**Background**

Small workshops hold parts on drill tables, welding fixtures and assembly jigs with hand-operated hold-down clamps. An ordinary toggle clamp presses correctly at one work height only. When the next batch is thicker, the operator has to reset it with a spanner. We need a self-adjusting horizontal toggle clamp: a lever-operated hold-down whose handle lies flat when shut, and which finds the work height by itself.

**Goals**

- Clamp work from 0 to 30 mm high without any resetting.
- Press with at least 2,200 N at the pressing position nearest the body and 1,200 N at the furthest.
- Let the user turn the force down with the fingers to 150 N or less on thin parts.
- Keep the force within a quarter of its set value over the whole height range.
- Let the pressing point move at least 30 mm towards or away from the body.
- Need no more than 250 N of hand force.
- Stay shut, and stay open, when the hand leaves the handle.
- Press flat on the work and leave no marks on finished surfaces.

**Constraints**

- Volume: 100,000 a year.
- Mounting: four M6 screws at 25.4 mm along by 38 mm across the clamp. Some tables are drilled 20.3 by 41.6 mm, and the same clamp must fit them.
- Size when shut on thin work: at most 260 mm long and 60 mm high, so that tools can pass over it.
- Mass: at most 0.5 kg, since jigs carrying several clamps are lifted by hand.
- Environment: indoors, with chips and oil mist. Cleaning is by brush or air. The force must hold on lightly oiled parts.

## Design

## What 30 mm of work height does to a toggle

I put the arm's pivot 8.5 mm above the table and let the pad stand 43 to 77.7 mm from it along the arm. The rated moment is 2,500 N × 43 mm = 107.5 Nm, which leaves 107.5 / 0.0777 = 1,380 N at full reach.

With the pad at 70 mm, the arm stands at about 6.5° on the bare table and 31.5° on 30 mm work. A toggle with fixed pivots locks at one arm angle only, so something must give over those 25° and then stand firm.

The handle pushes the arm at its knuckle, about 24.5 mm from the arm's pivot across the line of thrust. The toggle therefore carries 107,500 / 24.5 = 4.4 kN. Everything behind the handle is sized for that.

## Letting the rear pivot find its place

The rear pivot can move back as the work gets higher. Over 30 mm of work it has to shift about 11 mm. I weigh three ways to hold it.

- **A strong spring behind the pivot.** At a nearly constant 4.4 kN it absorbs 4,400 × 0.011 = 48 J at each closing on the thickest work. That is 250 N of hand force over 190 mm, before any useful clamping.
- **A toothed rack.** Teeth 1 mm apart shift the pad in steps of 70 / 24.5 = 2.9 mm. Work heights between two teeth get the wrong force.
- **A slider that grips a plain rod by friction.** It has no steps and needs only a light return spring. I choose this one.

The slider has 22 mm of stroke. On 30 mm work, with the pad at 70 mm, it stands 17 to 18 mm back.

## Making the slider run, then bite

The pin that takes the thrust lies 10.7 mm above the rod's axis, so the thrust tries to cock the slider. A plain sleeve bearing over the full 19.6 mm would need a friction coefficient of 19.6 / (2 × 10.7) = 0.92 to hold. I cut the bearing land to 5.8 mm, which brings this to 0.27 at most. Oiled steel still does not offer that.

A cam supplies the rest. Cam and link form a bent strut between slider and handle. Once the arm stands on the work, more handle travel swings the strut down until the cam's belly lands on the rod and levers the slider's nose up. I estimate that the coefficient needed then falls to 0.075 to 0.09.

While the slider runs, it must not bite. It pushes its spring through a heel only 1.8 mm below the pin, so spring and thrust nearly line up.

The bend of the strut decides when the cam lands, and so how much toggle stroke is left to build force. An M4 × 0.5 screw in the link sets it against the cam's horn, at about 3° a turn. Unscrewing it makes the cam land earlier and raises the force. Five turns move it 2.5 mm, and a spring under its knurled head keeps the setting.

## Carrying 4.4 kN in a narrow body

The locked slider pulls the 9.47 mm rod backwards. The rod's 13.2 mm wide head bears on a front cross plate right beside the walls, which stand 13.84 mm apart, so the plate is hardly bent. A rear plate carries the rod's tail and the return spring.

Feet folded out of the walls would save the base plate. But the clamp tips about the rear edge of its footing, which puts 2,500 × 108.5 / (2 × 47) = 2.9 kN on each front screw of the 25.4 × 38 pattern, 10.75 mm from the wall's middle, and those 31 Nm would splay the walls. A flat base carries the moment straight across, so I stake separate walls into one.

Walls, cross plates, arm and handle are all 2.66 mm strip; the base is 4 mm thick. Base, arm and handle are hardened C45. Walls and front plate are case-hardened 16MnCr5, with soft tabs and ears for staking.

The arm's pivot rivet carries about 5.4 kN in two shear planes. At its 4.3 mm tail that is 2,700 / 14.5 = 186 MPa.

## An arm that the spindle can slide along

A single bar of the same section, 5.3 mm thick, cannot pass an M8 spindle. Two plates with 8.34 mm between them can, and the spindle then slides 34.7 mm. The plates' legs are cranked together to fit between the walls. At full reach, 39 mm from the pivot, the straight part sees 1,380 × 38.7 / 143 = 373 MPa.

One nut squeezes two saddles onto the arm's edges and locks reach and height together. The arm's tips are bent outward, so loosened saddles stay on.

The pad swivels 37° on a ball and wears a TPU cap against marks.

## A handle that lies down

A handle that stands upright when shut would break the 60 mm limit, since the grip ends 140 mm from its pivot. Lying level, its grip stays lower than the spindle's top. Bent feet on the handle plates land on the walls just past centre, so the load keeps the clamp shut. A wave washer beside the link brakes the open linkage.

## Processes at 100,000 a year

- **Strip parts:** progressive dies. Bends in the 2.66 mm strip have a 4 mm inside radius, and holes stay clear of them. The base's staking slots are 3.2 mm wide, less than its thickness, and need guided punches.
- **Slider and link:** investment cast in 42CrMo4, hardened, then ground only in the slider's bore and at the pin seats.
- **Cam:** metal injection moulded, because 0.1 mm on its belly equals half a turn or more of the force screw.
- **Rod, rivets, screw, spindle and pad:** cold headed. Threads are rolled and the spindle's ball is turned.
- **Grip:** polypropylene with a soft TPE back, moulded in two shots. The TPU cap is moulded too, and the springs are coiled.
- **Bought:** M8 nut, two 4 × 10 dowel pins, DIN 137 M5 wave washer.

## Order of assembly

1. Stake the walls into the base.
2. Pin slider, cam and link together and add the force screw with its spring.
3. Thread front plate, slider, cover, spring and rear plate onto the rod and peen its tail. Lower this unit into the walls' notches and stake the ears.
4. Join the arm plates with their spacer and rivet them between the walls.
5. Add the wave washer, rivet on the handle and push the grip on.
6. Fit spindle, pad, cap, saddles and nut.

## Check against the brief

- **0 to 30 mm without resetting:** met with the pad 61 mm or more from the arm's pivot. Missed closer in, where the pad runs out of tilt and the spindle must be raised. Inside about 48 mm even that falls short of 30 mm. Does the buyer need it there? Reach from 61 mm up takes 2,200 × 0.061 = 134 Nm, a quarter more load.
- **2,200 N near, 1,200 N far:** sized for 2,500 and 1,380 N; to be tested.
- **150 N or less on thin parts:** about 110 N estimated at the lightest setting; to be tested.
- **Force within a quarter:** missed. On 30 mm work, with the pad at 61 mm, the same force comes about a turn sooner, so five turns overload the clamp by a third or more. Four are enough there. The rod's track must drop rearward by up to 0.2 mm, so that the cam lands a turn later; this costs a little grip. How the drop runs along the track is to be worked out together with the reshaped cam.
- **30 mm of reach adjustment:** met, 34.7 mm.
- **Hand force of 250 N:** about 180 N estimated; to be tested.
- **Stays shut and open:** to be tested. The brake is estimated at 0.13 Nm against 0.05 Nm of weight.
- **Flat, unmarked pressing:** the swivel and cap provide for it; marking to be tested.
- **Screw patterns:** both fit, by slots and by holes. In the holes each front screw carries about 4.3 kN, which puts 4.3 × 12.55 = 54 Nm on the base instead of 31. As 31 Nm already brings 2.66 mm strip near yield, the base is 4 mm thick: (4 / 2.66)² = 2.3 times as strong, for about 20 g more. It is to be tested. The holes stand so that 3.65 mm of metal is left on both sides of each rear slot. With the holes 2.55 mm further forward the screws would carry 4.0 kN, but only 1.1 mm would be left behind the slot, and 4 mm strip can't be punched that close.
- **260 × 60 mm shut:** met, about 229 mm with the spindle fully out and 54 mm high.
- **0.5 kg:** met, 0.43 kg.
- **Chips and oil:** to be tested. The cover shields the spring, but the channel is open. The friction margin is about 1.8 dry and only 1.1 to 1.3 oiled, so the rod is wiped, never oiled. Oil mist gets there anyway, and a slip frees the part under the drill: land and cam must be reshaped to need a coefficient of only 0.1 / 1.8 = 0.056, which loads the land harder.

The arm comes near yield at the crank at full force. I took that to keep its strip light, but its legs must be deeper there; how deep, and what room the walls leave, is to be worked out. The slider's land and the cam's belly are estimated to bear at up to 2,000 and 1,850 MPa. Needing 0.056 instead of up to 0.09 takes 0.09 / 0.056 = 1.6 times the contact force, so their wear is to be tested in the new shape.

Still missing from the model that follows:

- **Holding up release:** oiled grip, arm's legs, cam track.
- **Before dies are ordered:** the buyer's answer on near reach.

design.py (build123d, millimetres) builds the pieces and their assembly, and ends with product, the parts list, where each made piece names the folder of its shop programs. Its other words: bodies: what moves as one, the first standing still; joins: how the copies of a body hold; joints: a tree, each at 0 in the pose drawn; after: joints that move first; holds_by: the pair that keeps a setting, or hand, or load; stops: copies that meet at the end of a range; loops: pins that close a linkage; springs: their two ends; order: each copy with the way it comes from, and how far; show: about six seconds of the product at work; stands: false if it is held, hung or bolted down; mounted: what a wall, door or bench holds; comes_out: pulls right out; yearly: how many are made in a year; spec: the ratings, loads, sizes and flows of such a product.

FILE: design.py
"""The pad end is +X."""
from math import cos, radians, sin, tan

from build123d import *


SHEET, BEND_R = 2.66, 4  # walls, cross plates, arm and handle
RIGHT, LEFT = -1, 1  # sign of Y

# Base, for M6 or 1/4 inch screws; the slots take the 25.4 x 38 pattern
BASE_T, BASE_FRONT, BASE_REAR, BASE_HALF = 4, 1.5, -52, 27.5  # thick enough for full force in the holes
FIXING_D, SLOT_PITCH, SLOT_X, SLOT_Y, SLOT_L = 6.5, 25.4, -5, 18.7, 11
HOLE_PITCH, HOLE_X, HOLE_Y = 20.3, -20.25, 20.8  # as much metal before the rear slots as behind them
CENTRE_D, CENTRE_X = 6, -10.5  # hole between the walls
TAB_XS, TAB_L, MORTISE_L, MORTISE_W, MORTISE_CHAMFER = (-11, -40), 14, 15.5, 3.2, 1.3  # round ends centre the tabs

# Pivots: shouldered rivets, head on the right; the shoulder spaces the outer sheets, and the set tail fills the left one
RIVET_D, TAIL_D, HEAD_D, HEAD_H, HEAD_RIM, SET_D, SET_H = 5.2, 4.2, 7.4, 2, 0.7, 6.4, 1.7
PIVOT_HOLE, RIVET_HOLE, SIDE_PLAY = 5.4, {RIGHT: 5.3, LEFT: 4.3}, 0.15
WASHER_D, WASHER_HOLE, WASHER_T, WASHER_GAP = 10, 5.3, 0.5, 0.7  # DIN 137 M5, beside the link
PIN_D, PIN_HOLE, FORK_W, FORK_GAP, FORK_R = 4, 3.99, 10, 3.4, 3.6

# Body
WALL_Y, WALL_TOP, WALL_REAR = 8.25, 19.7, -89  # Y of each sheet is its middle
CHEEK_Y, CHEEK_TOP, WALL_JOG_X, WALL_JOG = 1.5 * SHEET + SIDE_PLAY, 18.4, 1.6, 45  # low over the whole jog, to clear the open arm
FRONT_PLATE_X, REAR_PLATE_X, NOTCH_W, NOTCH_Z = -24.3, -83, 2.9, 10.5
EAR_L, EAR_T, PLATE_BOTTOM = 2, 3.5, 4.4
ROD_Z, ROD_D, ROD_FLAT, TRACK_L = 15, 9.47, 0.3, 19
ROD_HEAD_W, ROD_HEAD_H, ROD_HEAD_L, ROD_HEAD_R = 13.2, 9.8, 3.5, 2.5  # the head pulls on the front plate, next to the walls
ROD_STOCK, RUN_OUT = 0.12, 2  # left unground under the head
TONGUE_Z, PEEN, END_PLAY, STROKE = 1.5, 0.8, 0.5, 22  # the tongue is peened behind the rear plate
COVER_T, COVER_R, COVER_HALF, COVER_TOP, SKIRT = 1.21, 1.3, 7.5, 9.5, 4
COVER_L = 37.2
EYE_R, EYE_NECK, EYE_HALF, EYE_D, SKIRT_START = 0.7, 4.6, 6.6, 9.7, 2.2
RETURN_WIRE, RETURN_D, RETURN_FREE = 1, 12.5, 50

# Slider, cam and link
SLIDER_L, SLIDER_NOSE, SLIDER_RISE, SLIDER_SLOT = 17.5, 0.4, 10.7, 6.2
BARREL_L, BARREL_W, BARREL_DROP = 19.2, 13.4, 10
BORE_D, LAND, LAND_X = 9.5, 5.8, -14.5  # length and middle of the land that cocks on the rod
LAND_FLAT, LAND_R = 2.2, 24  # crowned like a sprag: it bears on no edge, and near enough to its middle to hold oiled
RELIEF_X, RELIEF_D, RELIEF_DROP, NOSE_BORE_X, MOUTH_D, BORE_STOCK = -11, 9.7, 1, -8, 10.8, 0.4
HEEL_W, HEEL_L, HEEL_GAP = 2.2, 2.4, 0.4  # in a notch of the cover: pushed so high, the slider runs free until the cam lands
SPUR_W, SPUR_H = 4, 3  # runs under the spring and stops on the rear plate
CAM_L, CAM_T, CAM_R, CAM_HOLE = 9.5, 3, 3.7, 4.15
BELLY = (3.9, -6.6, 15)  # corner and radius, near enough to the pin to lever the slider's nose up
CAM_NOSE = (3.5, 3.5, 0.9)  # meets the link's slot both ways: the strut can't straighten, nor bend for more than five turns
LINK_L, LINK_EYE_D, LINK_HUB_D, LINK_SLOT = 17.5, 7.6, 9, 4.1
LUG_X, LUG_T, LUG_W = 0.5, 4, 8
SCREW_D, SCREW_PITCH = 4, 0.5
SCREW_Z, SCREW_TIP, SCREW_L, KNOB_D, KNOB_H = 8.2, -3.8, 12.6, 7.6, 2.7
KNURL_TEETH, KNURL_DEPTH = 20, 0.25
FRICTION_WIRE, FRICTION_D, FRICTION_FREE = 0.5, 6, 9.5

# Arm, about its pivot
ARM_Y, ARM_BOTTOM, ARM_TOP, ARM_L, KNUCKLE = 5.5, 10.5, 23.2, 84.5, (6.5, 24.8)
LEG_ANGLE, LEG_HALF, CRANK_AT, CRANK = 60, 6.5, 13, 46
THROAT = (22.5, -11, 5)  # the leg is wider at the crank, for the rated load
TIP_BEND, TIP_L, TIP_R = 35, 2.7, 2.4
SPACER_X, SPACER_EAR_Z, SPACER_TOP, SPACER_EAR_L = 16.7, 26, 27.8, 2.4
SPACER_BOTTOM, DOVETAIL = 17, 0.4

# Handle, about the knuckle
NOSE_Y, HANDLE_Y, HANDLE_JOG_X, HANDLE_JOG = ARM_Y + SHEET, 10.4, -10.3, 30
FOOT_REAR, FOOT_FRONT, FOOT_TOE, FOOT_Z = -67, -58.6, -61.8, -7.5
FOOT_BEND, FOOT_L = 45, 2.7
GRIP_AT, GRIP_TILT = (-79.5, -5.3), 6
GRIP_L, GRIP_FRONT_HALF, GRIP_REAR_HALF, GRIP_H, GRIP_WALL, SKIN = 61.3, 14.4, 15.9, 16.8, 2, 2
CREST_X, BACK_R, CROWN_R, TAIL_LEAN, TAIL_R, SHOULDER_R, RIM_R = -19, 180, 85, 4, 8, 4, 0.9
TANG_L, TANG_BOTTOM, TANG_TOP, TANG_TAPER, BARB_X, BARB = 26, 1.8, 10.3, 0.5, -8, 0.7

# Spindle: ISO M8
SPINDLE_D, SPINDLE_PITCH, SPINDLE_X, SPINDLE_L, BALL_Z = 8, 1.25, 70, 44.5, -7.7
BALL_D, NECK_D, NECK_R, NECK_TOP, THREAD_START = 8.5, 4.4, 1, 5.6, 9
SADDLE_T, SADDLE_R, SADDLE_L, SADDLE_H, LIP_R = 1.52, 0.8, 18, 5, 2.6
SADDLE_HALF = 9.2
SADDLE_HOLE, COLLAR_BORE, COLLAR_H = 8.4, 6.6, 7
PAD_D, PAD_TOP, PAD_BOTTOM, SOCKET_D, SOCKET_TOP, SEAT_D = 22.2, -4, -7, 11.6, 2.6, 8.65
CAP_D, CAP_FLOOR, CAP_H, CAP_BEAD = 25.4, 1.6, 6, 0.6

ARM_PIVOT, ARM_ANGLE, HANDLE_ANGLE, CAM_ANGLE, LINK_ANGLE = (13.5, 8.5), 11, -39, 27, 52


def turned(point, angle, origin=(0, 0)):
    """A point (x, z, ...) of a frame that stands at origin, raised by angle."""
    x, z, *rest = point
    c, s = cos(radians(angle)), sin(radians(angle))
    return (origin[0] + c * x - s * z, origin[1] + s * x + c * z, *rest)


def xyz(point):
    return [point[0], 0, point[1]]


def both_sides(half):
    """The corners of a symmetric outline from those on its positive side."""
    return half + [(-a, b, r) for a, b, r in reversed(half)]


HANDLE_PIVOT = turned(KNUCKLE, ARM_ANGLE, ARM_PIVOT)
CAM_PIVOT = (FRONT_PLATE_X - SHEET / 2 - SLIDER_NOSE, ROD_Z + SLIDER_RISE)
LINK_PIVOT = turned((CAM_L, 0), CAM_ANGLE, CAM_PIVOT)
TOGGLE = turned((LINK_L, 0), LINK_ANGLE, LINK_PIVOT)
HANDLE_TOGGLE = turned((TOGGLE[0] - HANDLE_PIVOT[0], TOGGLE[1] - HANDLE_PIVOT[1]), -HANDLE_ANGLE)
ROD_X = REAR_PLATE_X + SHEET / 2
ROD_L = FRONT_PLATE_X - REAR_PLATE_X - SHEET
COVER_X = CAM_PIVOT[0] - BARREL_L - HEEL_GAP
RETURN_L = COVER_X - COVER_T - ROD_X
SPUR_X = ROD_X + STROKE - CAM_PIVOT[0]
FRICTION_L = SCREW_TIP + SCREW_L - LUG_X - LUG_T
TRACK_Z = ROD_D / 2 - ROD_FLAT
HORN_TOP = ROD_Z + COVER_TOP - COVER_T - 0.05
HANDLE_IN = HANDLE_Y - SHEET / 2
WALL_IN, WALL_OUT = WALL_Y - SHEET / 2, WALL_Y + SHEET / 2
ARM_IN, ARM_OUT = ARM_Y - SHEET / 2, ARM_Y + SHEET / 2

# Jogs: the two corners (along, y) of the sheet's middle line
WALL_JOG_LINE = [(WALL_JOG_X, WALL_Y), (WALL_JOG_X + (WALL_Y - CHEEK_Y) / tan(radians(WALL_JOG)), CHEEK_Y)]
CRANK_LINE = [(CRANK_AT, SHEET / 2), (CRANK_AT + ARM_IN / tan(radians(CRANK)), ARM_Y)]
HANDLE_JOG_LINE = [(HANDLE_JOG_X - (HANDLE_Y - NOSE_Y) / tan(radians(HANDLE_JOG)), HANDLE_Y), (HANDLE_JOG_X, NOSE_Y)]


def notch(x, top, floor, flare=0):
    """Corners of a notch for a cross piece, in a top edge that runs toward -X."""
    a, b = x + NOTCH_W / 2, x - NOTCH_W / 2
    return [(a, top, 0), (a + flare, floor, flare), (b - flare, floor, flare), (b, top, 0)]


# Outlines of the stampings: (x, y or z, corner radius)
BASE_OUTLINE = [(x, y, r) for y, x, r in both_sides([(BASE_HALF, BASE_FRONT, 5), (BASE_HALF, -46, 7), (12, BASE_REAR, 3)])]
ARM_OUTLINE = [
    *(turned(p, LEG_ANGLE) for p in [(20.2, 12.4, 4.2), (20.2, LEG_HALF, 1.2), (-6, LEG_HALF, 6.4), (-6, -LEG_HALF, 6.4), THROAT]),
    (33, ARM_BOTTOM, 40), (ARM_L, ARM_BOTTOM, 0), (ARM_L, ARM_TOP, 0), (31.7, ARM_TOP, 20),
    *notch(SPACER_X, SPACER_TOP, SPACER_EAR_Z, DOVETAIL), (4.4, 31.6, 5.2)]
TANG_OUTLINE = [
    (0, 12.4, 0), (0, TANG_TOP, 0), (-TANG_L, TANG_TOP - TANG_TAPER, 2), (-TANG_L, TANG_BOTTOM + TANG_TAPER, 2),
    (BARB_X - 4, TANG_BOTTOM + 0.25, 0), (BARB_X, TANG_BOTTOM + 0.15 - BARB, 0), (BARB_X, TANG_BOTTOM + 0.15, 0), (0, TANG_BOTTOM, 0)]
HANDLE_OUTLINE = [
    (5.5, -5.4, 5.1), (5.5, 5.1, 5.1), (-52, 8.7, 300), *(turned(p, GRIP_TILT, GRIP_AT) for p in TANG_OUTLINE),
    (FOOT_REAR, -3.8, 1.5), (FOOT_REAR, FOOT_Z, 0), (FOOT_FRONT, FOOT_Z, 0), (-42, 0.6, 27),
    (-22.9, -13.2, 5.4), (-16, -7.6, 4), (-8.5, -5.4, 4)]


def wall_outline(tab):
    """tab: how far the tabs reach under the wall. Ahead of the base the wall runs lower, round the arm's rivet."""
    tabs = [(x + way * TAB_L / 2, z, 0) for x in sorted(TAB_XS) for way, z in ((-1, BASE_T), (-1, BASE_T - tab), (1, BASE_T - tab), (1, BASE_T))]
    return [(WALL_REAR, WALL_TOP, 2.5), (WALL_REAR, BASE_T, 2.5), *tabs, (BASE_FRONT + 1, BASE_T, 3), (8.5, SHEET, 0),
            (18.5, SHEET, 4), (24.8, 14.3, 1.2), (17.5, CHEEK_TOP, 5),
            (-1, CHEEK_TOP, 2), (-4, WALL_TOP, 2), *notch(FRONT_PLATE_X, WALL_TOP, NOTCH_Z), *notch(REAR_PLATE_X, WALL_TOP, NOTCH_Z)]


def plate_outline(ear, crown):
    """ear: how far the ears stand out of the walls; crown: the corners between them."""
    half, tip = WALL_IN - SIDE_PLAY, WALL_OUT + ear
    return both_sides([(half, PLATE_BOTTOM, 1.2), (half, NOTCH_Z, 0), (tip, NOTCH_Z, 1.2), (tip, WALL_TOP, 2), *crown])


# the front plate's notch closes over the rod and holds it down
FRONT_CROWN = [(2.9, WALL_TOP, 0.3), (2.9, ROD_Z + 4.1, 0.3), (4.95, ROD_Z + 2.05, 3), (4.95, ROD_Z - 4.95, 4.9)]
# the rear plate's horns hook over the rod's tongue; the cover slides on them
REAR_CROWN = [(5.8, WALL_TOP, 0.4), (5.8, HORN_TOP, 1.6), (2.8, HORN_TOP, 0.8), (2.8, 19.4, 0.8), (4.9, ROD_Z + TONGUE_Z, 0.2)]


def spacer_outline(ear_top):
    tip = ARM_IN + SPACER_EAR_L
    return both_sides([(ARM_IN, SPACER_BOTTOM, 1.2), (ARM_IN, SPACER_EAR_Z, 0), (tip, SPACER_EAR_Z, 0), (tip, ear_top, 0), (ARM_IN - 1, SPACER_TOP, 0)])


def outline(corners):
    """A face from corners (x, y, radius)."""
    with BuildSketch() as sketch:
        with BuildLine():
            Polyline([c[:2] for c in corners], close=True)
        make_face()
        for x, y, radius in corners:
            if radius:
                fillet(sketch.vertices().sort_by_distance((x, y, 0))[0], radius)
    return sketch.sketch


def bent_section(middle, thickness=SHEET, radius=BEND_R):
    """The edge view of a bent sheet from the corners of its middle line."""
    with BuildSketch() as sketch:
        with BuildLine():
            FilletPolyline(middle, radius=radius + thickness / 2)
        trace(line_width=thickness)
    return sketch.sketch


def jogged(corners, jog, holes, hole_d, angle=0):
    """A left-hand side plate with pivot holes, jogged along a line at angle."""
    with BuildPart() as plate:
        with BuildSketch(Plane.XY.rotated((0, -angle, 0))):
            add(bent_section([(-150, jog[0][1]), *jog, (150, jog[1][1])]))
        extrude(amount=100, both=True)
        with BuildSketch(Plane.XZ):
            add(outline(corners))
            with Locations(holes):
                Circle(hole_d / 2, mode=Mode.SUBTRACT)
        extrude(amount=20, both=True, mode=Mode.INTERSECT)
    return plate.part


def handed(left, side):
    return left if side == LEFT else mirror(left, Plane.XZ)


def tube(outer, inner, length):
    with BuildPart() as part:
        with BuildSketch():
            Circle(outer / 2)
            Circle(inner / 2, mode=Mode.SUBTRACT)
        extrude(amount=length)
    return part.part


def mortise():
    """The room that a staked tab fills in the base, chamfered underneath."""
    with BuildPart() as room:
        with BuildSketch():
            SlotOverall(MORTISE_L, MORTISE_W)
        extrude(amount=BASE_T)
        with BuildSketch():
            SlotOverall(MORTISE_L + 2 * MORTISE_CHAMFER, MORTISE_W + 2 * MORTISE_CHAMFER)
        extrude(amount=MORTISE_CHAMFER, taper=45)
    return room.part


SLOTS = [(SLOT_X - k * SLOT_PITCH, side * SLOT_Y) for k in (0, 1) for side in (RIGHT, LEFT)]
HOLES = [(HOLE_X - k * HOLE_PITCH, side * HOLE_Y) for k in (0, 1) for side in (RIGHT, LEFT)]
MORTISES = [(x, side * WALL_Y) for x in TAB_XS for side in (RIGHT, LEFT)]


def make_base():
    with BuildPart() as base:
        with BuildSketch():
            add(outline(BASE_OUTLINE))
            with Locations(SLOTS):
                SlotOverall(SLOT_L, FIXING_D, rotation=90, mode=Mode.SUBTRACT)
            with Locations(HOLES):
                Circle(FIXING_D / 2, mode=Mode.SUBTRACT)
            with Locations((CENTRE_X, 0)):
                Circle(CENTRE_D / 2, mode=Mode.SUBTRACT)
        extrude(amount=BASE_T)
        with Locations(MORTISES):
            add(mortise(), mode=Mode.SUBTRACT)
    return base.part


def make_wall(side):
    with BuildPart() as wall:
        add(jogged(wall_outline(BASE_T), WALL_JOG_LINE, [ARM_PIVOT], RIVET_HOLE[side]))
        with Locations([(x, WALL_Y) for x in TAB_XS]):
            add(mortise())
    return handed(wall.part, side)


def cross_piece(crown):
    """A flat piece across X. Its ears are upset: they fill the notches and spread outside the walls."""
    face = outline(plate_outline(EAR_L, crown))
    with BuildPart() as piece:
        with BuildSketch(Plane.YZ):
            add(face)
        extrude(amount=SHEET / 2, both=True)
        for start, thickness in ((WALL_IN, NOTCH_W), (WALL_OUT, EAR_T)):
            with BuildSketch(Plane.YZ):
                add(face)
                Rectangle(2 * start, 100, mode=Mode.SUBTRACT)
            extrude(amount=thickness / 2, both=True)
    return piece.part


def make_front_plate():
    return cross_piece(FRONT_CROWN)


def make_rear_plate():
    return cross_piece(REAR_CROWN)


def rod_blank(tail):
    """Along X from the rear plate's front face, the tongue's tail standing out behind that plate."""
    with BuildPart() as rod:
        under_head = Plane.YZ.offset(ROD_L + SHEET)
        for d, length in ((ROD_D, ROD_L + 2 * SHEET + tail), (ROD_D + 2 * ROD_STOCK, RUN_OUT)):
            with BuildSketch(under_head):
                Circle(d / 2)
            extrude(amount=-length)
        with BuildSketch(under_head):
            RectangleRounded(ROD_HEAD_W, ROD_HEAD_H, ROD_HEAD_R)
        extrude(amount=ROD_HEAD_L)
        with Locations((ROD_L - TRACK_L, 0, TRACK_Z)):  # the cam's track runs on over the head
            Box(ROD_L, 20, 5, align=(Align.MIN, Align.CENTER, Align.MIN), mode=Mode.SUBTRACT)
        with Locations((END_PLAY, 0, TONGUE_Z)):  # the tongue lies in the rear plate
            Box(10, 10, 10, align=(Align.MAX, Align.CENTER, Align.MAX), mode=Mode.SUBTRACT)
    return rod.part


def make_rod():
    with BuildPart() as rod:
        add(rod_blank(0))
        with BuildSketch(Plane.YZ.offset(-SHEET)) as sketch:
            Circle(ROD_D / 2 + PEEN)
            split(bisect_by=Plane.ZX.offset(TONGUE_Z - PEEN))
            fillet(sketch.vertices().group_by(Axis.Y)[0], PEEN)
        extrude(amount=-PEEN)
    return rod.part


def make_return_spring():
    return tube(RETURN_D, RETURN_D - 2 * RETURN_WIRE, RETURN_L)


EYE_OUTLINE = both_sides([(EYE_NECK, COVER_TOP, 0), (EYE_NECK, 7, 0), (EYE_HALF, 4, 1), (EYE_HALF, -EYE_HALF, 3)])
HEEL_NOTCH = HEEL_W / 2 + 0.2  # runs on from the eye's hole through the bend
EYE_HOLE = both_sides([(EYE_D / 2, -EYE_D / 2, 4.8), (EYE_D / 2, EYE_D / 2, 3.4), (HEEL_NOTCH, EYE_D / 2, 0), (HEEL_NOTCH, COVER_TOP, 0)])


def make_cover():
    """About the rod's axis at its eye, on which the spring presses."""
    y, top = COVER_HALF - COVER_T / 2, COVER_TOP - COVER_T / 2
    with BuildPart() as cover:
        with BuildSketch(Plane.XZ):
            add(bent_section([(-5, top), (-COVER_T / 2, top), (-COVER_T / 2, -10)], COVER_T, EYE_R))
        extrude(amount=10, both=True)
        with BuildSketch(Plane.YZ):
            add(outline(EYE_OUTLINE))
        extrude(amount=10, both=True, mode=Mode.INTERSECT)
        with BuildSketch(Plane.YZ.offset(-COVER_L)):
            add(bent_section([(-y, COVER_TOP - SKIRT), (-y, top), (y, top), (y, COVER_TOP - SKIRT)], COVER_T, COVER_R))
        extrude(amount=COVER_L - SKIRT_START)
        with BuildSketch(Plane.YZ):
            add(outline(EYE_HOLE))
        extrude(amount=-HEEL_L, mode=Mode.SUBTRACT)
    return cover.part


def bore():
    """Ground in one holding: the crowned land, a relief, and the nose's roof, which rides on the rod while the slider runs."""
    r, rise = BORE_D / 2, (LAND - LAND_FLAT) ** 2 / (8 * LAND_R)
    with BuildPart() as room:
        with BuildSketch():
            with BuildLine():
                rear, front = (TangentArc((LAND_X + way * LAND_FLAT / 2, r), (LAND_X + way * LAND / 2, r + rise), tangent=(way, 0)) for way in (-1, 1))
                Line(rear @ 0, front @ 0)
                Polyline(front @ 1, (NOSE_BORE_X - 1, r + rise), (NOSE_BORE_X, r), (SLIDER_NOSE, r), (SLIDER_NOSE, 0),
                         (-BARREL_L, 0), (-BARREL_L, MOUTH_D / 2), rear @ 1)
            make_face()
        revolve(axis=Axis.X)
    return room.part


def slider_hollow(length=60):
    """The cored bore, the relief that lets the nose rise until the land bites the rod, and the fork's slot."""
    with BuildPart() as hollow:
        for start, drop, d in ((-BARREL_L, 0, BORE_D - 2 * BORE_STOCK), (RELIEF_X, RELIEF_DROP, RELIEF_D)):
            with BuildSketch(Plane.YZ.offset(start)), Locations((0, -SLIDER_RISE - drop)):
                Circle(d / 2)
            extrude(amount=length)
        with BuildSketch(), Locations((length / 2 - SLIDER_SLOT, 0)):
            RectangleRounded(length, FORK_GAP, 0.5)
        extrude(amount=SLIDER_RISE, both=True)
    return hollow.part


def slider_casting():
    """About the cam's pin."""
    bottom = -SLIDER_RISE - BARREL_DROP
    with BuildPart() as slider:
        with BuildSketch(Plane.XZ):
            add(outline([(-SLIDER_L, -SLIDER_RISE, 0), (SLIDER_NOSE, -SLIDER_RISE, 0), (SLIDER_NOSE, -FORK_R, 0),
                         (FORK_R, -FORK_R, 3), (FORK_R, 5.2, FORK_R), (-SLIDER_L, -0.6, 0)]))
        extrude(amount=FORK_W / 2, both=True)
        fillet(slider.faces().filter_by(Axis.Y).edges().filter_by_position(Axis.Z, -FORK_R - 0.1, 10), 0.5)
        with BuildSketch(Plane.YZ.offset(-BARREL_L)):
            add(outline(both_sides([(BARREL_W / 2, bottom, 4.5), (BARREL_W / 2, -7, 3), (4.5, -2.6, 1)])))
        extrude(amount=BARREL_L + SLIDER_NOSE)
        with BuildSketch(Plane.XZ):  # ahead of the land the barrel is open below
            add(outline([(-10, bottom, 0), (-6, -SLIDER_RISE - 2, 3), (FORK_R, -SLIDER_RISE, 0), (FORK_R, bottom, 0)]))
        extrude(amount=BARREL_W, both=True, mode=Mode.SUBTRACT)
        with Locations((-SLIDER_L, 0, COVER_TOP - SLIDER_RISE - COVER_T / 2)):
            Box(BARREL_L - SLIDER_L + HEEL_GAP + HEEL_L, HEEL_W, 2, align=(Align.MAX, Align.CENTER, Align.CENTER))
        with BuildSketch(Plane.YZ.offset(SPUR_X)), Locations((0, bottom + SPUR_H / 2)):
            RectangleRounded(SPUR_W, SPUR_H, 0.5)
        extrude(amount=-SPUR_X - BARREL_L)
        add(slider_hollow(), mode=Mode.SUBTRACT)
    return slider.part


def make_slider():
    with BuildPart() as slider:
        add(slider_casting())
        with Locations((0, 0, -SLIDER_RISE)):
            add(bore(), mode=Mode.SUBTRACT)
        with Locations(Plane.XZ):
            Hole(PIN_HOLE / 2)
    return slider.part


def make_cam():
    """About the slider's pin. The horn faces the force screw; the belly lands on the rod."""
    back = [(CAM_NOSE[0], -0.8, 3.4), CAM_NOSE, (SCREW_TIP, CAM_NOSE[1], 1.8), (SCREW_TIP, SCREW_Z + 2.4, 0.6)]  # along the link
    with BuildPart() as cam:
        with BuildSketch(Plane.XZ):
            add(outline([*(turned(p, LINK_ANGLE - CAM_ANGLE, (CAM_L, 0)) for p in back),
                         (-CAM_R, 3.9, 3), (-CAM_R, -5.2, CAM_R), BELLY, (CAM_L + CAM_NOSE[0], -3.1, 3.4)]))
            with Locations((0, 0), (CAM_L, 0)):
                Circle(CAM_HOLE / 2, mode=Mode.SUBTRACT)
        extrude(amount=CAM_T / 2, both=True)
    return cam.part


def link_casting():
    """About the cam's front pin, along X to the handle's rivet. The hub leaves room for the wave washer on the right."""
    with BuildPart() as link:
        with BuildSketch(Plane.XZ):
            SlotCenterPoint((1.8, 0), (0, 0), 2 * FORK_R)
        extrude(amount=FORK_W / 2, both=True)
        fillet(link.faces().filter_by(Axis.Y).edges(), 0.5)
        with BuildSketch(Plane.YZ):
            RectangleRounded(4.6, 5, 0.6)
        extrude(amount=LINK_L)
        with BuildSketch(), Locations((LINK_L, 0)):
            steps = both_sides([(HANDLE_IN, 0, 0), (HANDLE_IN, LINK_HUB_D / 2, 0), (FORK_W / 2, LINK_HUB_D / 2, 0.3), (FORK_W / 2, LINK_EYE_D / 2, 0.3)])
            add(outline([(r, max(y, WASHER_GAP - HANDLE_IN), corner) for y, r, corner in steps]))
        revolve(axis=Axis((LINK_L, 0, 0), (0, 1, 0)))
        with BuildSketch(Plane.YZ.offset(LUG_X)):
            add(outline(both_sides([(LUG_W / 2, 0, 0), (LUG_W / 2, SCREW_Z + LUG_W / 2, 3.8)])))
        extrude(amount=LUG_T)
        Box(2 * LINK_SLOT, FORK_GAP, 2 * LINK_SLOT, mode=Mode.SUBTRACT)
    return link.part


def make_link():
    with BuildPart() as link:
        add(link_casting())
        with Locations(Plane.XZ):
            Hole(PIN_HOLE / 2)
        with Locations(Plane.XZ * Pos(LINK_L, 0)):
            Hole(PIVOT_HOLE / 2)
        with Locations(Plane.YZ * Pos(0, SCREW_Z)):
            Hole(SCREW_D / 2)
    return link.part


def make_wave_washer():
    return tube(WASHER_D, WASHER_HOLE, WASHER_T)


def make_pin():
    with BuildPart() as pin:
        Cylinder(PIN_D / 2, FORK_W, align=(Align.CENTER, Align.CENTER, Align.MIN))
        chamfer(pin.edges().filter_by(GeomType.CIRCLE), 0.15)
    return pin.part


def make_force_screw():
    """From its tip up Z."""
    teeth = Polygon([turned((KNOB_D / 2 - k % 2 * KNURL_DEPTH, 0), 180 * k / KNURL_TEETH) for k in range(2 * KNURL_TEETH)], align=None)
    with BuildPart() as screw:
        with Locations((0, 0, SCREW_L)):  # a crossed knurl
            for twist, mode in ((40, Mode.ADD), (-40, Mode.INTERSECT)):
                add(Solid.extrude_linear_with_rotation(teeth.face().rotate(Axis.Z, -twist / 2), (0, 0, 0), (0, 0, KNOB_H), twist), mode=mode)
        Cylinder(SCREW_D / 2, SCREW_L, align=(Align.CENTER, Align.CENTER, Align.MIN))
        chamfer(screw.edges().sort_by(Axis.Z)[0], 0.5)
    return screw.part


def make_friction_spring():
    return tube(FRICTION_D, FRICTION_D - 2 * FRICTION_WIRE, FRICTION_L)


def make_arm(side):
    with BuildPart() as arm:
        add(jogged(ARM_OUTLINE, CRANK_LINE, [(0, 0), KNUCKLE], PIVOT_HOLE, LEG_ANGLE))
        # the tip is bent outward and stops the saddles
        axis = Axis((ARM_L, ARM_OUT + BEND_R, 0), (0, 0, 1))
        end = arm.faces().sort_by(Axis.X)[-1]
        revolve(end, axis, TIP_BEND)
        extrude(end.rotate(axis, TIP_BEND), TIP_L)
        along = Axis((0, 0, 0), (*turned((1, 0), TIP_BEND), 0))
        fillet(arm.faces().sort_by(along)[-1].edges().filter_by(Plane.XY), TIP_R)
    return handed(arm.part, side)


def make_arm_spacer():
    """Its ears are staked down into the arm's dovetails, and end under the arm's faces."""
    with BuildPart() as spacer:
        with BuildSketch(Plane.XZ.offset(ARM_IN)):
            add(outline(notch(0, SPACER_TOP, SPACER_EAR_Z, DOVETAIL)))
        extrude(amount=SPACER_EAR_L)
        mirror(about=Plane.XZ)
        with BuildSketch(Plane.YZ):
            add(outline(spacer_outline(SPACER_TOP)))
        extrude(amount=SHEET / 2, both=True)
    return spacer.part


def make_handle(side):
    with BuildPart() as handle:
        add(jogged(HANDLE_OUTLINE, HANDLE_JOG_LINE, [(0, 0), HANDLE_TOGGLE], RIVET_HOLE[side]))
        # the foot is bent inward and lands on the wall, just past centre
        axis = Axis((0, HANDLE_Y - SHEET / 2 - BEND_R, FOOT_Z), (-1, 0, 0))
        sections = []
        for share in (0, 1 / 3, 2 / 3, 1):
            with BuildSketch(Plane((FOOT_REAR, HANDLE_Y, FOOT_Z)), mode=Mode.PRIVATE) as section:
                Rectangle(FOOT_FRONT - FOOT_REAR + share * (FOOT_TOE - FOOT_FRONT), SHEET, align=(Align.MIN, Align.CENTER))
            sections.append(section.sketch.face().rotate(axis, share * FOOT_BEND))
        loft(sections)
        extrude(sections[-1], -FOOT_L)
    return handed(handle.part, side)


def rivet_head(d, height):
    with BuildPart() as head:
        with BuildSketch(Plane.XZ):
            with BuildLine():
                Polyline((0, height), (0, 0), (d / 2, 0), (d / 2, HEAD_RIM))
                TangentArc((0, height), (d / 2, HEAD_RIM), tangent=(1, 0))
            make_face()
        revolve()
    return head.part


def rivet_blank(sheet_y, tail, tail_d=TAIL_D):
    """Through two sheets at +-sheet_y along Z, its tail standing out."""
    with BuildPart() as rivet:
        under_head = Plane.XY.offset(-sheet_y - SHEET / 2)
        for d, length in ((RIVET_D, 2 * sheet_y), (tail_d, 2 * sheet_y + SHEET + tail)):
            with BuildSketch(under_head):
                Circle(d / 2)
            extrude(amount=length)
        with Locations(under_head * Rot(180, 0, 0)):
            add(rivet_head(HEAD_D, HEAD_H))
    return rivet.part


def make_rivet(sheet_y):
    with BuildPart() as rivet:
        add(rivet_blank(sheet_y, 0, RIVET_HOLE[LEFT]))
        with Locations((0, 0, sheet_y + SHEET / 2)):
            add(rivet_head(SET_D, SET_H))
    return rivet.part


def grip_form(inset, rim=0):
    """The grip's body, inset from its skin; its flat underside runs along -X from the mouth."""
    with BuildPart() as form:
        with BuildSketch():
            Polygon((5, inset - GRIP_FRONT_HALF), (5, GRIP_FRONT_HALF - inset), (-GRIP_L - 5, GRIP_REAR_HALF - inset),
                    (-GRIP_L - 5, inset - GRIP_REAR_HALF), align=None)
        extrude(amount=GRIP_H + 2, taper=1.5)
        centre = (CREST_X, 0, GRIP_H - BACK_R)  # the back is arched along and crowned across
        with BuildSketch(Plane(centre)), Locations(Location((BACK_R - CROWN_R, 0), 180)):
            Circle(CROWN_R - inset)
        revolve(axis=Axis(centre, (0, -1, 0)), revolution_arc=180, mode=Mode.INTERSECT)
        split(bisect_by=Plane((-GRIP_L, 0, 0), z_dir=xyz(turned((1, 0), -TAIL_LEAN))).offset(inset))
        fillet(form.faces().sort_by(Axis.X)[0].edges().sort_by(Axis.Z)[-1], TAIL_R - inset)
        fillet([e for e in form.edges() if e.center().Z > 0.5 and e.center().X < 0 and abs(e.center().Y) > 5], SHOULDER_R - 0.75 * inset)
        split(bisect_by=Plane.YZ.rotated((0, -1, 0)), keep=Keep.BOTTOM)
        if rim:
            fillet(form.faces().sort_by(Axis.Z)[0].edges() + form.faces().sort_by(Axis.X)[-1].edges(), rim)
    return form.part


def soft_zone():
    """Where the soft skin lies: over the back, and down the tail to its gate."""
    with BuildPart() as zone:
        with BuildSketch(Plane.XZ):
            with BuildLine():
                seam = RadiusArc((-GRIP_L - 1, 1.5), (1, 11), 250)
                Polyline(seam @ 1, (1, 20), (-GRIP_L - 1, 20), seam @ 0)
            make_face()
        extrude(amount=20, both=True)
        with Locations((-GRIP_L, 0, 0)):
            Box(10, 22, 10)
        add(grip_form(SKIN), mode=Mode.SUBTRACT)
    return zone.part


def tang_pockets():
    """The drafted pockets that take the handle's tangs."""
    with BuildPart() as pockets:
        for x, play, taper in ((0, 0.5, 0), (-TANG_L - 0.5, 0, TANG_TAPER)):
            with BuildSketch(Plane.YZ.offset(x)), Locations((HANDLE_Y, (TANG_TOP + TANG_BOTTOM) / 2)):
                Rectangle(SHEET + play, TANG_TOP - TANG_BOTTOM - 2 * taper)
        loft()
        mirror(about=Plane.XZ)
    return pockets.part


def grip_hollow():
    """The coring from below, round the tangs' sleeves, and the windows that their barbs catch in."""
    inner, end = HANDLE_IN - GRIP_WALL, -TANG_L - 0.5 - GRIP_WALL
    with BuildPart() as hollow:
        add(grip_form(SKIN + GRIP_WALL))
        with BuildSketch():
            add(outline([(x, y, r) for y, x, r in both_sides([(inner, -GRIP_WALL, 1.5), (inner, end, 1.5), (20, end, 0), (20, -GRIP_L, 0)])]))
        extrude(amount=GRIP_H, taper=1, mode=Mode.INTERSECT)
        with BuildSketch(), Locations([(BARB_X - 2.4, side * HANDLE_Y) for side in (RIGHT, LEFT)]):
            Rectangle(5, SHEET + 0.2)
        extrude(amount=TANG_BOTTOM + 0.8, taper=1)
    return hollow.part


def make_grip_core():
    with BuildPart() as core:
        add(grip_form(0, RIM_R))
        for room in (soft_zone(), grip_hollow(), tang_pockets()):
            add(room, mode=Mode.SUBTRACT)
    return core.part


def make_grip_skin():
    with BuildPart() as skin:
        add(grip_form(0, RIM_R))
        add(soft_zone(), mode=Mode.INTERSECT)
    return skin.part


def saddle(hole_d):
    """Bears on the arm at z = 0, its lips hanging down."""
    y, top = SADDLE_HALF - SADDLE_T / 2, SADDLE_T / 2
    with BuildPart() as part:
        with BuildSketch(Plane.YZ):
            add(bent_section([(-y, SADDLE_T - SADDLE_H), (-y, top), (y, top), (y, SADDLE_T - SADDLE_H)], SADDLE_T, SADDLE_R))
        extrude(amount=SADDLE_L / 2, both=True)
        fillet(part.edges().filter_by(Axis.Y).group_by(Axis.Z)[0], LIP_R)
        Hole(hole_d / 2)
    return part.part


def make_upper_saddle():
    return saddle(SADDLE_HOLE)


def make_lower_saddle():
    """With a drawn collar, tapped M8."""
    r, top = (COLLAR_BORE + SADDLE_T) / 2, SADDLE_T / 2
    with BuildPart() as part:
        add(saddle(2 * ARM_Y + 1))
        with BuildSketch(Plane.XZ):
            add(bent_section([(ARM_Y + 1, top), (r, top), (r, COLLAR_H)], SADDLE_T, SADDLE_R))
        revolve()
        Hole(SPINDLE_D / 2)
    return part.part


def make_spindle():
    """From the middle of its ball up Z."""
    with BuildPart() as spindle:
        with BuildSketch(Plane.XZ) as sketch:
            Circle(BALL_D / 2)
            split(bisect_by=Plane.YZ)
            Polygon((0, 0), (NECK_D / 2, 0), (NECK_D / 2, NECK_TOP), (SPINDLE_D / 2, THREAD_START),
                    (SPINDLE_D / 2, SPINDLE_L), (0, SPINDLE_L), align=None)
            fillet(sketch.vertices().sort_by_distance((NECK_D / 2, BALL_D / 2, 0))[0], NECK_R)
        revolve()
        chamfer(spindle.faces().sort_by(Axis.Z)[-1].edges(), 0.8)
    return spindle.part


def make_nut():
    with BuildPart() as nut:
        Cylinder(7.5, 6.8, align=(Align.CENTER, Align.CENTER, Align.MIN))
        chamfer(nut.edges().filter_by(GeomType.CIRCLE), 0.9)
        with BuildSketch():
            RegularPolygon(6.5, 6, major_radius=False)
        extrude(amount=6.8, mode=Mode.INTERSECT)
        Hole(SPINDLE_D / 2)
    return nut.part


def pad_outline(top):
    return [(0, PAD_BOTTOM, 0), (PAD_D / 2, PAD_BOTTOM, 0.6), (PAD_D / 2, PAD_TOP, 0.2), (SOCKET_D / 2 + 0.9, PAD_TOP, 0),
            (SOCKET_D / 2 + 0.9, PAD_TOP + 1.3, 0.8), (SOCKET_D / 2, PAD_TOP + 2, 0.5), (SOCKET_D / 2, top, 0.5), (0, top, 0)]


def make_pad():
    """About the ball, with its mouth closed over it."""
    with BuildPart() as pad:
        with BuildSketch(Plane.XZ):
            add(outline(pad_outline(SOCKET_TOP)))
            Circle(SEAT_D / 2, mode=Mode.SUBTRACT)
            Polygon((0, 0), (2.6, 0), (5.2, SOCKET_TOP), (0, SOCKET_TOP), align=None, mode=Mode.SUBTRACT)
        revolve()
    return pad.part


def make_cap():
    """The pad stands on z = 0; the bead snaps over its rim."""
    r, rim, top = PAD_D / 2, PAD_TOP - PAD_BOTTOM + 0.05, CAP_H - CAP_FLOOR
    with BuildPart() as cap:
        with BuildSketch(Plane.XZ):
            add(outline([(0, -CAP_FLOOR, 0), (CAP_D / 2 - 0.4, -CAP_FLOOR, 1.2), (CAP_D / 2, top, 0), (r, top, 0),
                         (r - CAP_BEAD, rim + 0.6, 0), (r - CAP_BEAD, rim, 0), (r + 0.05, rim, 0), (r, 0, 0.5), (0, 0, 0)]))
        revolve()
    return cap.part


def frame(origin, angle):
    return Location(tuple(xyz(origin)), (0, -angle, 0))

if __name__ == "__main__":
    arm, handle = frame(ARM_PIVOT, ARM_ANGLE), frame(HANDLE_PIVOT, HANDLE_ANGLE)
    cam, link, toggle = frame(CAM_PIVOT, CAM_ANGLE), frame(LINK_PIVOT, LINK_ANGLE), frame(TOGGLE, 0)
    grip, spindle = handle * frame(GRIP_AT, GRIP_TILT), arm * Pos(SPINDLE_X, 0, 0)
    along, across = Rot(0, 90, 0), Rot(-90, 0, 0)
    pin = make_pin()
    assembly = Compound(children=[
        Location() * make_base(),  # Base-1
        Location() * make_wall(RIGHT),  # Right wall-1
        Location() * make_wall(LEFT),  # Left wall-1
        Pos(FRONT_PLATE_X, 0, 0) * make_front_plate(),  # Front plate-1
        Pos(REAR_PLATE_X, 0, 0) * make_rear_plate(),  # Rear plate-1
        Pos(ROD_X, 0, ROD_Z) * make_rod(),  # Guide rod-1
        Pos(ROD_X, 0, ROD_Z) * along * make_return_spring(),  # Return spring-1
        Pos(COVER_X, 0, ROD_Z) * make_cover(),  # Cover-1
        frame(CAM_PIVOT, 0) * make_slider(),  # Slider-1
        cam * make_cam(),  # Cam-1
        link * make_link(),  # Link-1
        *[place * Pos(0, -FORK_W / 2, 0) * across * pin for place in (cam, link)],  # Pin
        link * Pos(SCREW_TIP, 0, SCREW_Z) * along * make_force_screw(),  # Force screw-1
        link * Pos(LUG_X + LUG_T, 0, SCREW_Z) * along * make_friction_spring(),  # Friction spring-1
        arm * make_arm(RIGHT),  # Right arm-1
        arm * make_arm(LEFT),  # Left arm-1
        arm * Pos(SPACER_X, 0, 0) * make_arm_spacer(),  # Arm spacer-1
        handle * make_handle(RIGHT),  # Right handle-1
        handle * make_handle(LEFT),  # Left handle-1
        arm * across * make_rivet(CHEEK_Y),  # Arm rivet-1
        handle * across * make_rivet(NOSE_Y),  # Handle rivet-1
        toggle * across * make_rivet(HANDLE_Y),  # Link rivet-1
        toggle * Pos(0, -HANDLE_IN, 0) * across * make_wave_washer(),  # Wave washer-1
        grip * make_grip_core(),  # Grip core-1
        grip * make_grip_skin(),  # Grip skin-1
        spindle * Pos(0, 0, ARM_TOP) * make_upper_saddle(),  # Upper saddle-1
        spindle * Pos(0, 0, ARM_BOTTOM) * Rot(180, 0, 0) * make_lower_saddle(),  # Lower saddle-1
        spindle * Pos(0, 0, ARM_TOP + SADDLE_T) * make_nut(),  # Nut-1
        spindle * Pos(0, 0, BALL_Z) * make_spindle(),  # Spindle-1
        spindle * Pos(0, 0, BALL_Z) * make_pad(),  # Pad-1
        spindle * Pos(0, 0, BALL_Z + PAD_BOTTOM) * make_cap(),  # Pad cap-1
    ])

RAISE = [0, -1, 0]  # about this axis the pad end rises
SPINDLE_AXIS, ARM_AXIS, SCREW_AXIS = (xyz(turned((1, 0), a)) for a in (ARM_ANGLE + 90, ARM_ANGLE, LINK_ANGLE))
BALL_AT, SOLE_AT = (xyz(turned((SPINDLE_X, z), ARM_ANGLE, ARM_PIVOT)) for z in (BALL_Z, BALL_Z + PAD_BOTTOM - CAP_FLOOR))
LUG_AT, KNOB_AT = (xyz(turned((x, SCREW_Z), LINK_ANGLE, LINK_PIVOT)) for x in (LUG_X + LUG_T, SCREW_TIP + SCREW_L))


def made(material, finish, *names, **more):
    return {name: {"folder": name.lower().replace(" ", "_"), "material": material, "finish": finish, **more} for name in names}


def thread(male, d, pitch, start, end):
    return [{"male": male, "d": d, "pitch": pitch, "from": start, "to": end}]


def put(copy, way, travel):
    return {"put": [copy], "from": way, "travel": travel}


UP, FORE, AFT, FROM_LEFT, FROM_RIGHT, BELOW = [0, 0, 1], [1, 0, 0], [-1, 0, 0], [0, 1, 0], [0, -1, 0], [-v for v in SPINDLE_AXIS]
OPEN, SHUT, ARM_UP, LANDED, STRAIGHT, SPINDLE_UP = -105.2, 58.2, 53, -30.8, -15.5, 2585  # ends of the joints, in degrees
BRAKE = ["Wave washer-1", "Link-1"]
PULLED = {"slider": 0, "link": STRAIGHT}  # with no work under the pad, the slider is home and the strut pulled straight

product = {
    "name": "Self-adjusting horizontal toggle clamp",
    "yearly": 100000,
    "pieces": {
        **made("steel C45", "nickel", "Base", "Right arm", "Left arm", "Right handle", "Left handle"),
        **made("case-hardening steel 16MnCr5", "nickel", "Right wall", "Left wall", "Front plate", set=True),
        **made("structural steel S355", "nickel", "Rear plate", "Arm spacer", set=True),
        **made("bolt steel 23MnB4", "nickel", "Arm rivet", "Handle rivet", "Link rivet", set=True),
        **made("case-hardening steel 16MnCr5", "blackened steel", "Guide rod", set=True),
        **made("spring steel", "blackened steel", "Return spring", "Friction spring"),
        **made("steel DC01", "nickel", "Cover", "Upper saddle"),
        **made("steel DC01", "nickel", "Lower saddle", threads=thread(False, SPINDLE_D, SPINDLE_PITCH, [0, 0, 0], [0, 0, COLLAR_H])),
        **made("alloy steel 42CrMo4", "blackened steel", "Slider", "Cam"),
        **made("alloy steel 42CrMo4", "blackened steel", "Link", threads=thread(False, SCREW_D, SCREW_PITCH, [LUG_X, 0, SCREW_Z], [LUG_X + LUG_T, 0, SCREW_Z])),
        **made("bolt steel 23MnB4", "nickel", "Force screw", threads=thread(True, SCREW_D, SCREW_PITCH, [0, 0, 0], [0, 0, SCREW_L - 1])),
        **made("bolt steel 23MnB4", "nickel", "Spindle", threads=thread(True, SPINDLE_D, SPINDLE_PITCH, [0, 0, THREAD_START], [0, 0, SPINDLE_L])),
        **made("cold-heading steel C10C", "nickel", "Pad", set=True),
        **made("TPU", "#d0241c plastic", "Pad cap"),
        **made("PP", "#4a4c4c plastic", "Grip core"),
        **made("TPE", "#e8301e plastic", "Grip skin"),
        "Pin": {"bought": "hardened dowel pin ISO 8734 4 x 10", "material": "bearing steel 100Cr6", "finish": "steel"},
        "Nut": {"bought": "ISO4032 M8"},
        "Wave washer": {"bought": "DIN137 M5", "finish": "blackened steel"},
    },
    "bodies": {
        "frame": ["Base-1"],
        "arm": ["Right arm-1", "Left arm-1", "Arm spacer-1"],
        "handle": ["Right handle-1", "Left handle-1", "Handle rivet-1", "Link rivet-1", "Wave washer-1", "Grip core-1", "Grip skin-1"],
        "slider": ["Slider-1", "Pin-1", "Cover-1"],  # only the spring keeps the cover against the slider
        "cam": ["Cam-1"],
        "link": ["Link-1", "Pin-2", "Friction spring-1"],
        "force screw": ["Force screw-1"],
        "saddles": ["Lower saddle-1", "Upper saddle-1"],  # the upper one lies loose once the nut is undone
        "spindle": ["Spindle-1"],
        "nut": ["Nut-1"],
        "pad": ["Pad-1", "Pad cap-1"],
    },
    "joins": [
        *[[f"{side} wall-1", "Base-1", "stake"] for side in ("Right", "Left")],
        *[[f"{end} plate-1", f"{side} wall-1", "stake"] for end in ("Front", "Rear") for side in ("Right", "Left")],
        *[["Arm spacer-1", f"{side} arm-1", "stake"] for side in ("Right", "Left")],
        *[["Grip core-1", f"{side} handle-1", "snap"] for side in ("Right", "Left")],
        ["Arm rivet-1", "Left wall-1", "stake"], ["Handle rivet-1", "Left handle-1", "stake"], ["Link rivet-1", "Left handle-1", "stake"],
        ["Guide rod-1", "Rear plate-1", "stake"], ["Pin-1", "Slider-1", "press"], ["Pin-2", "Link-1", "press"],
        ["Grip skin-1", "Grip core-1", "overmould"], ["Pad cap-1", "Pad-1", "snap"],
    ],
    "joints": [
        # the wave washer brakes the linkage at the link's rivet, so the open clamp stays open; all other pivots run free
        {"name": "arm", "type": "hinge", "on": "frame", "moves": "arm", "at": xyz(ARM_PIVOT), "axis": RAISE, "range": [-21.8, ARM_UP],
         "after": PULLED, "holds_by": BRAKE},
        {"name": "handle", "type": "hinge", "on": "arm", "moves": "handle", "at": xyz(HANDLE_PIVOT), "axis": RAISE, "range": [OPEN, SHUT],
         "after": PULLED, "holds_by": BRAKE},
        {"name": "slider", "type": "slide", "on": "frame", "moves": "slider", "at": [COVER_X, 0, ROD_Z], "axis": AFT, "range": [0, STROKE],
         "after": {"arm": 34, "link": 0}, "holds_by": ["Slider-1", "Guide rod-1"]},  # on the work it cocks: it bites at 0.7 degrees, and leans 2.7 at full force
        {"name": "cam", "type": "hinge", "on": "slider", "moves": "cam", "at": xyz(CAM_PIVOT), "axis": RAISE, "range": [LANDED, 20.89],
         "after": {"slider": 0, "link": 0}, "holds_by": BRAKE},  # no upper stop: it turns back there, or at 30 when pulled
        {"name": "link", "type": "hinge", "on": "cam", "moves": "link", "at": xyz(LINK_PIVOT), "axis": RAISE, "range": [STRAIGHT, 0],
         "after": {"slider": 0, "arm": 0}},  # each turn of the force screw outward adds 3 degrees
        {"name": "force", "type": "screw", "on": "link", "moves": "force screw", "at": LUG_AT, "axis": SCREW_AXIS, "pitch": SCREW_PITCH,
         "range": [-360, 6120], "after": {**PULLED, "arm": 0}, "comes_out": True, "holds_by": ["Friction spring-1", "Force screw-1"]},  # it works in the first five turns
        {"name": "reach", "type": "slide", "on": "arm", "moves": "saddles", "at": BALL_AT, "axis": ARM_AXIS, "range": [-27, 7.7],
         "after": {"nut": 360}, "holds_by": ["Upper saddle-1", "Right arm-1"]},
        {"name": "height", "type": "screw", "on": "saddles", "moves": "spindle", "at": BALL_AT, "axis": SPINDLE_AXIS, "pitch": SPINDLE_PITCH,
         "range": [-1440, SPINDLE_UP], "after": {"nut": 1440}, "holds_by": ["Nut-1", "Upper saddle-1"]},  # downward it ends where the nut is still full
        {"name": "nut", "type": "screw", "on": "spindle", "moves": "nut", "at": BALL_AT, "axis": SPINDLE_AXIS, "pitch": SPINDLE_PITCH, "range": [0, 3600], "comes_out": True},
        {"name": "swivel", "type": "ball", "on": "spindle", "moves": "pad", "at": BALL_AT, "axis": SPINDLE_AXIS, "range": [-37, 37], "holds_by": "load"},
    ],
    "loops": [{"between": ["link", "handle"], "at": xyz(TOGGLE), "axis": RAISE}],
    "stops": [
        {"joint": "slider", "at": 0, "between": ["Slider-1", "Front plate-1"]},
        {"joint": "slider", "at": STROKE, "between": ["Slider-1", "Rear plate-1"]},
        {"joint": "handle", "at": OPEN, "between": ["Right handle-1", "Right wall-1"]},  # its nose
        {"joint": "handle", "at": SHUT, "between": ["Right handle-1", "Right wall-1"]},  # its foot, past centre
        {"joint": "arm", "at": ARM_UP, "between": ["Right handle-1", "Right wall-1"]},
        {"joint": "cam", "at": LANDED, "between": ["Cam-1", "Guide rod-1"]},
        {"joint": "reach", "at": -27, "between": ["Upper saddle-1", "Right arm-1"]},
        {"joint": "reach", "at": 7.7, "between": ["Lower saddle-1", "Right arm-1"]},
        {"joint": "height", "at": SPINDLE_UP, "between": ["Pad-1", "Lower saddle-1"]},
        {"joint": "link", "at": 0, "between": ["Force screw-1", "Cam-1"]},
        {"joint": "link", "at": STRAIGHT, "between": ["Link-1", "Cam-1"]},
    ],
    "springs": [
        {"copy": "Return spring-1", "from": ["frame", [ROD_X, 0, ROD_Z]], "to": ["slider", [ROD_X + RETURN_L, 0, ROD_Z]]},
        {"copy": "Friction spring-1", "from": ["link", LUG_AT], "to": ["force screw", KNOB_AT]},
    ],
    "order": [
        {"put": ["Base-1"]}, put("Right wall-1", UP, 20), put("Left wall-1", UP, 20),
        {"group": "strut", "steps": [
            {"put": ["Slider-1"]}, put("Cam-1", FORE, 20), put("Pin-1", FROM_RIGHT, 20), put("Link-1", SCREW_AXIS, 20), put("Pin-2", FROM_RIGHT, 20),
            put("Friction spring-1", SCREW_AXIS, 30), put("Force screw-1", SCREW_AXIS, 30)]},
        {"group": "cartridge", "steps": [
            {"put": ["Guide rod-1"]}, put("Front plate-1", AFT, 70), put("@strut", AFT, 90), put("Cover-1", AFT, 50), put("Return spring-1", AFT, 50), put("Rear plate-1", AFT, 20)]},
        put("@cartridge", UP, 30),
        {"group": "arm", "steps": [{"put": ["Right arm-1"]}, put("Left arm-1", FROM_LEFT, 20), put("Arm spacer-1", SPINDLE_AXIS, 20)]},
        put("@arm", UP, 30), put("Arm rivet-1", FROM_RIGHT, 30),
        put("Wave washer-1", FROM_RIGHT, 20), put("Right handle-1", FROM_RIGHT, 20), put("Left handle-1", FROM_LEFT, 20),
        put("Handle rivet-1", FROM_RIGHT, 30), put("Link rivet-1", FROM_RIGHT, 35),
        {"group": "grip", "steps": [{"put": ["Grip core-1"]}, put("Grip skin-1", xyz(turned((0, 1), HANDLE_ANGLE + GRIP_TILT)), 20)]},  # moulded on
        put("@grip", xyz(turned((-1, 0), HANDLE_ANGLE + GRIP_TILT)), 35),
        {"group": "spindle", "steps": [{"put": ["Spindle-1"]}, put("Pad-1", BELOW, 15), put("Pad cap-1", BELOW, 15), put("Lower saddle-1", SPINDLE_AXIS, 40)]},
        put("@spindle", BELOW, 35), put("Upper saddle-1", SPINDLE_AXIS, 25), put("Nut-1", SPINDLE_AXIS, 20),
    ],
    "show": [
        {"move": {"handle": -103, "slider": 0, "link": 0}, "seconds": 1.2},
        {"move": {"arm": -4.4, "slider": 0, "link": 0, "swivel.tilt": 6.6}, "seconds": 1.3},
        {"move": {"arm": -4.4, "cam": LANDED, "link": 0}, "seconds": 1},
        {"move": {"arm": -4.4, "cam": LANDED, "handle": 43.4}, "seconds": 0.8},
        {"move": {"arm": -4.4, "cam": LANDED, "link": 0}, "seconds": 0.8},
        {"move": {"arm": -4.4, "slider": 0, "link": 0}, "seconds": 0.8},
    ],
    "stands": False,
    "mounted": ["Base-1"],
    "spec": {
        "size": [201, 55, 121], "grams": 430,
        "mates": [["Base-1", "holes 25.4 x 38"], ["Lower saddle-1", "M8"], ["Spindle-1", "M8"]],
        # 2500 N with the spindle next to the body, 1540 N where it stands
        "work": [{"drive": "handle", "by": "hand", "out": "arm", "travel": 60, "newtons": 107500}],
        "loads": [{"on": "Pad cap-1", "newtons": 1540, "way": SPINDLE_AXIS, "at": SOLE_AT}, {"joint": "handle", "newtons": 200}],
    },
}
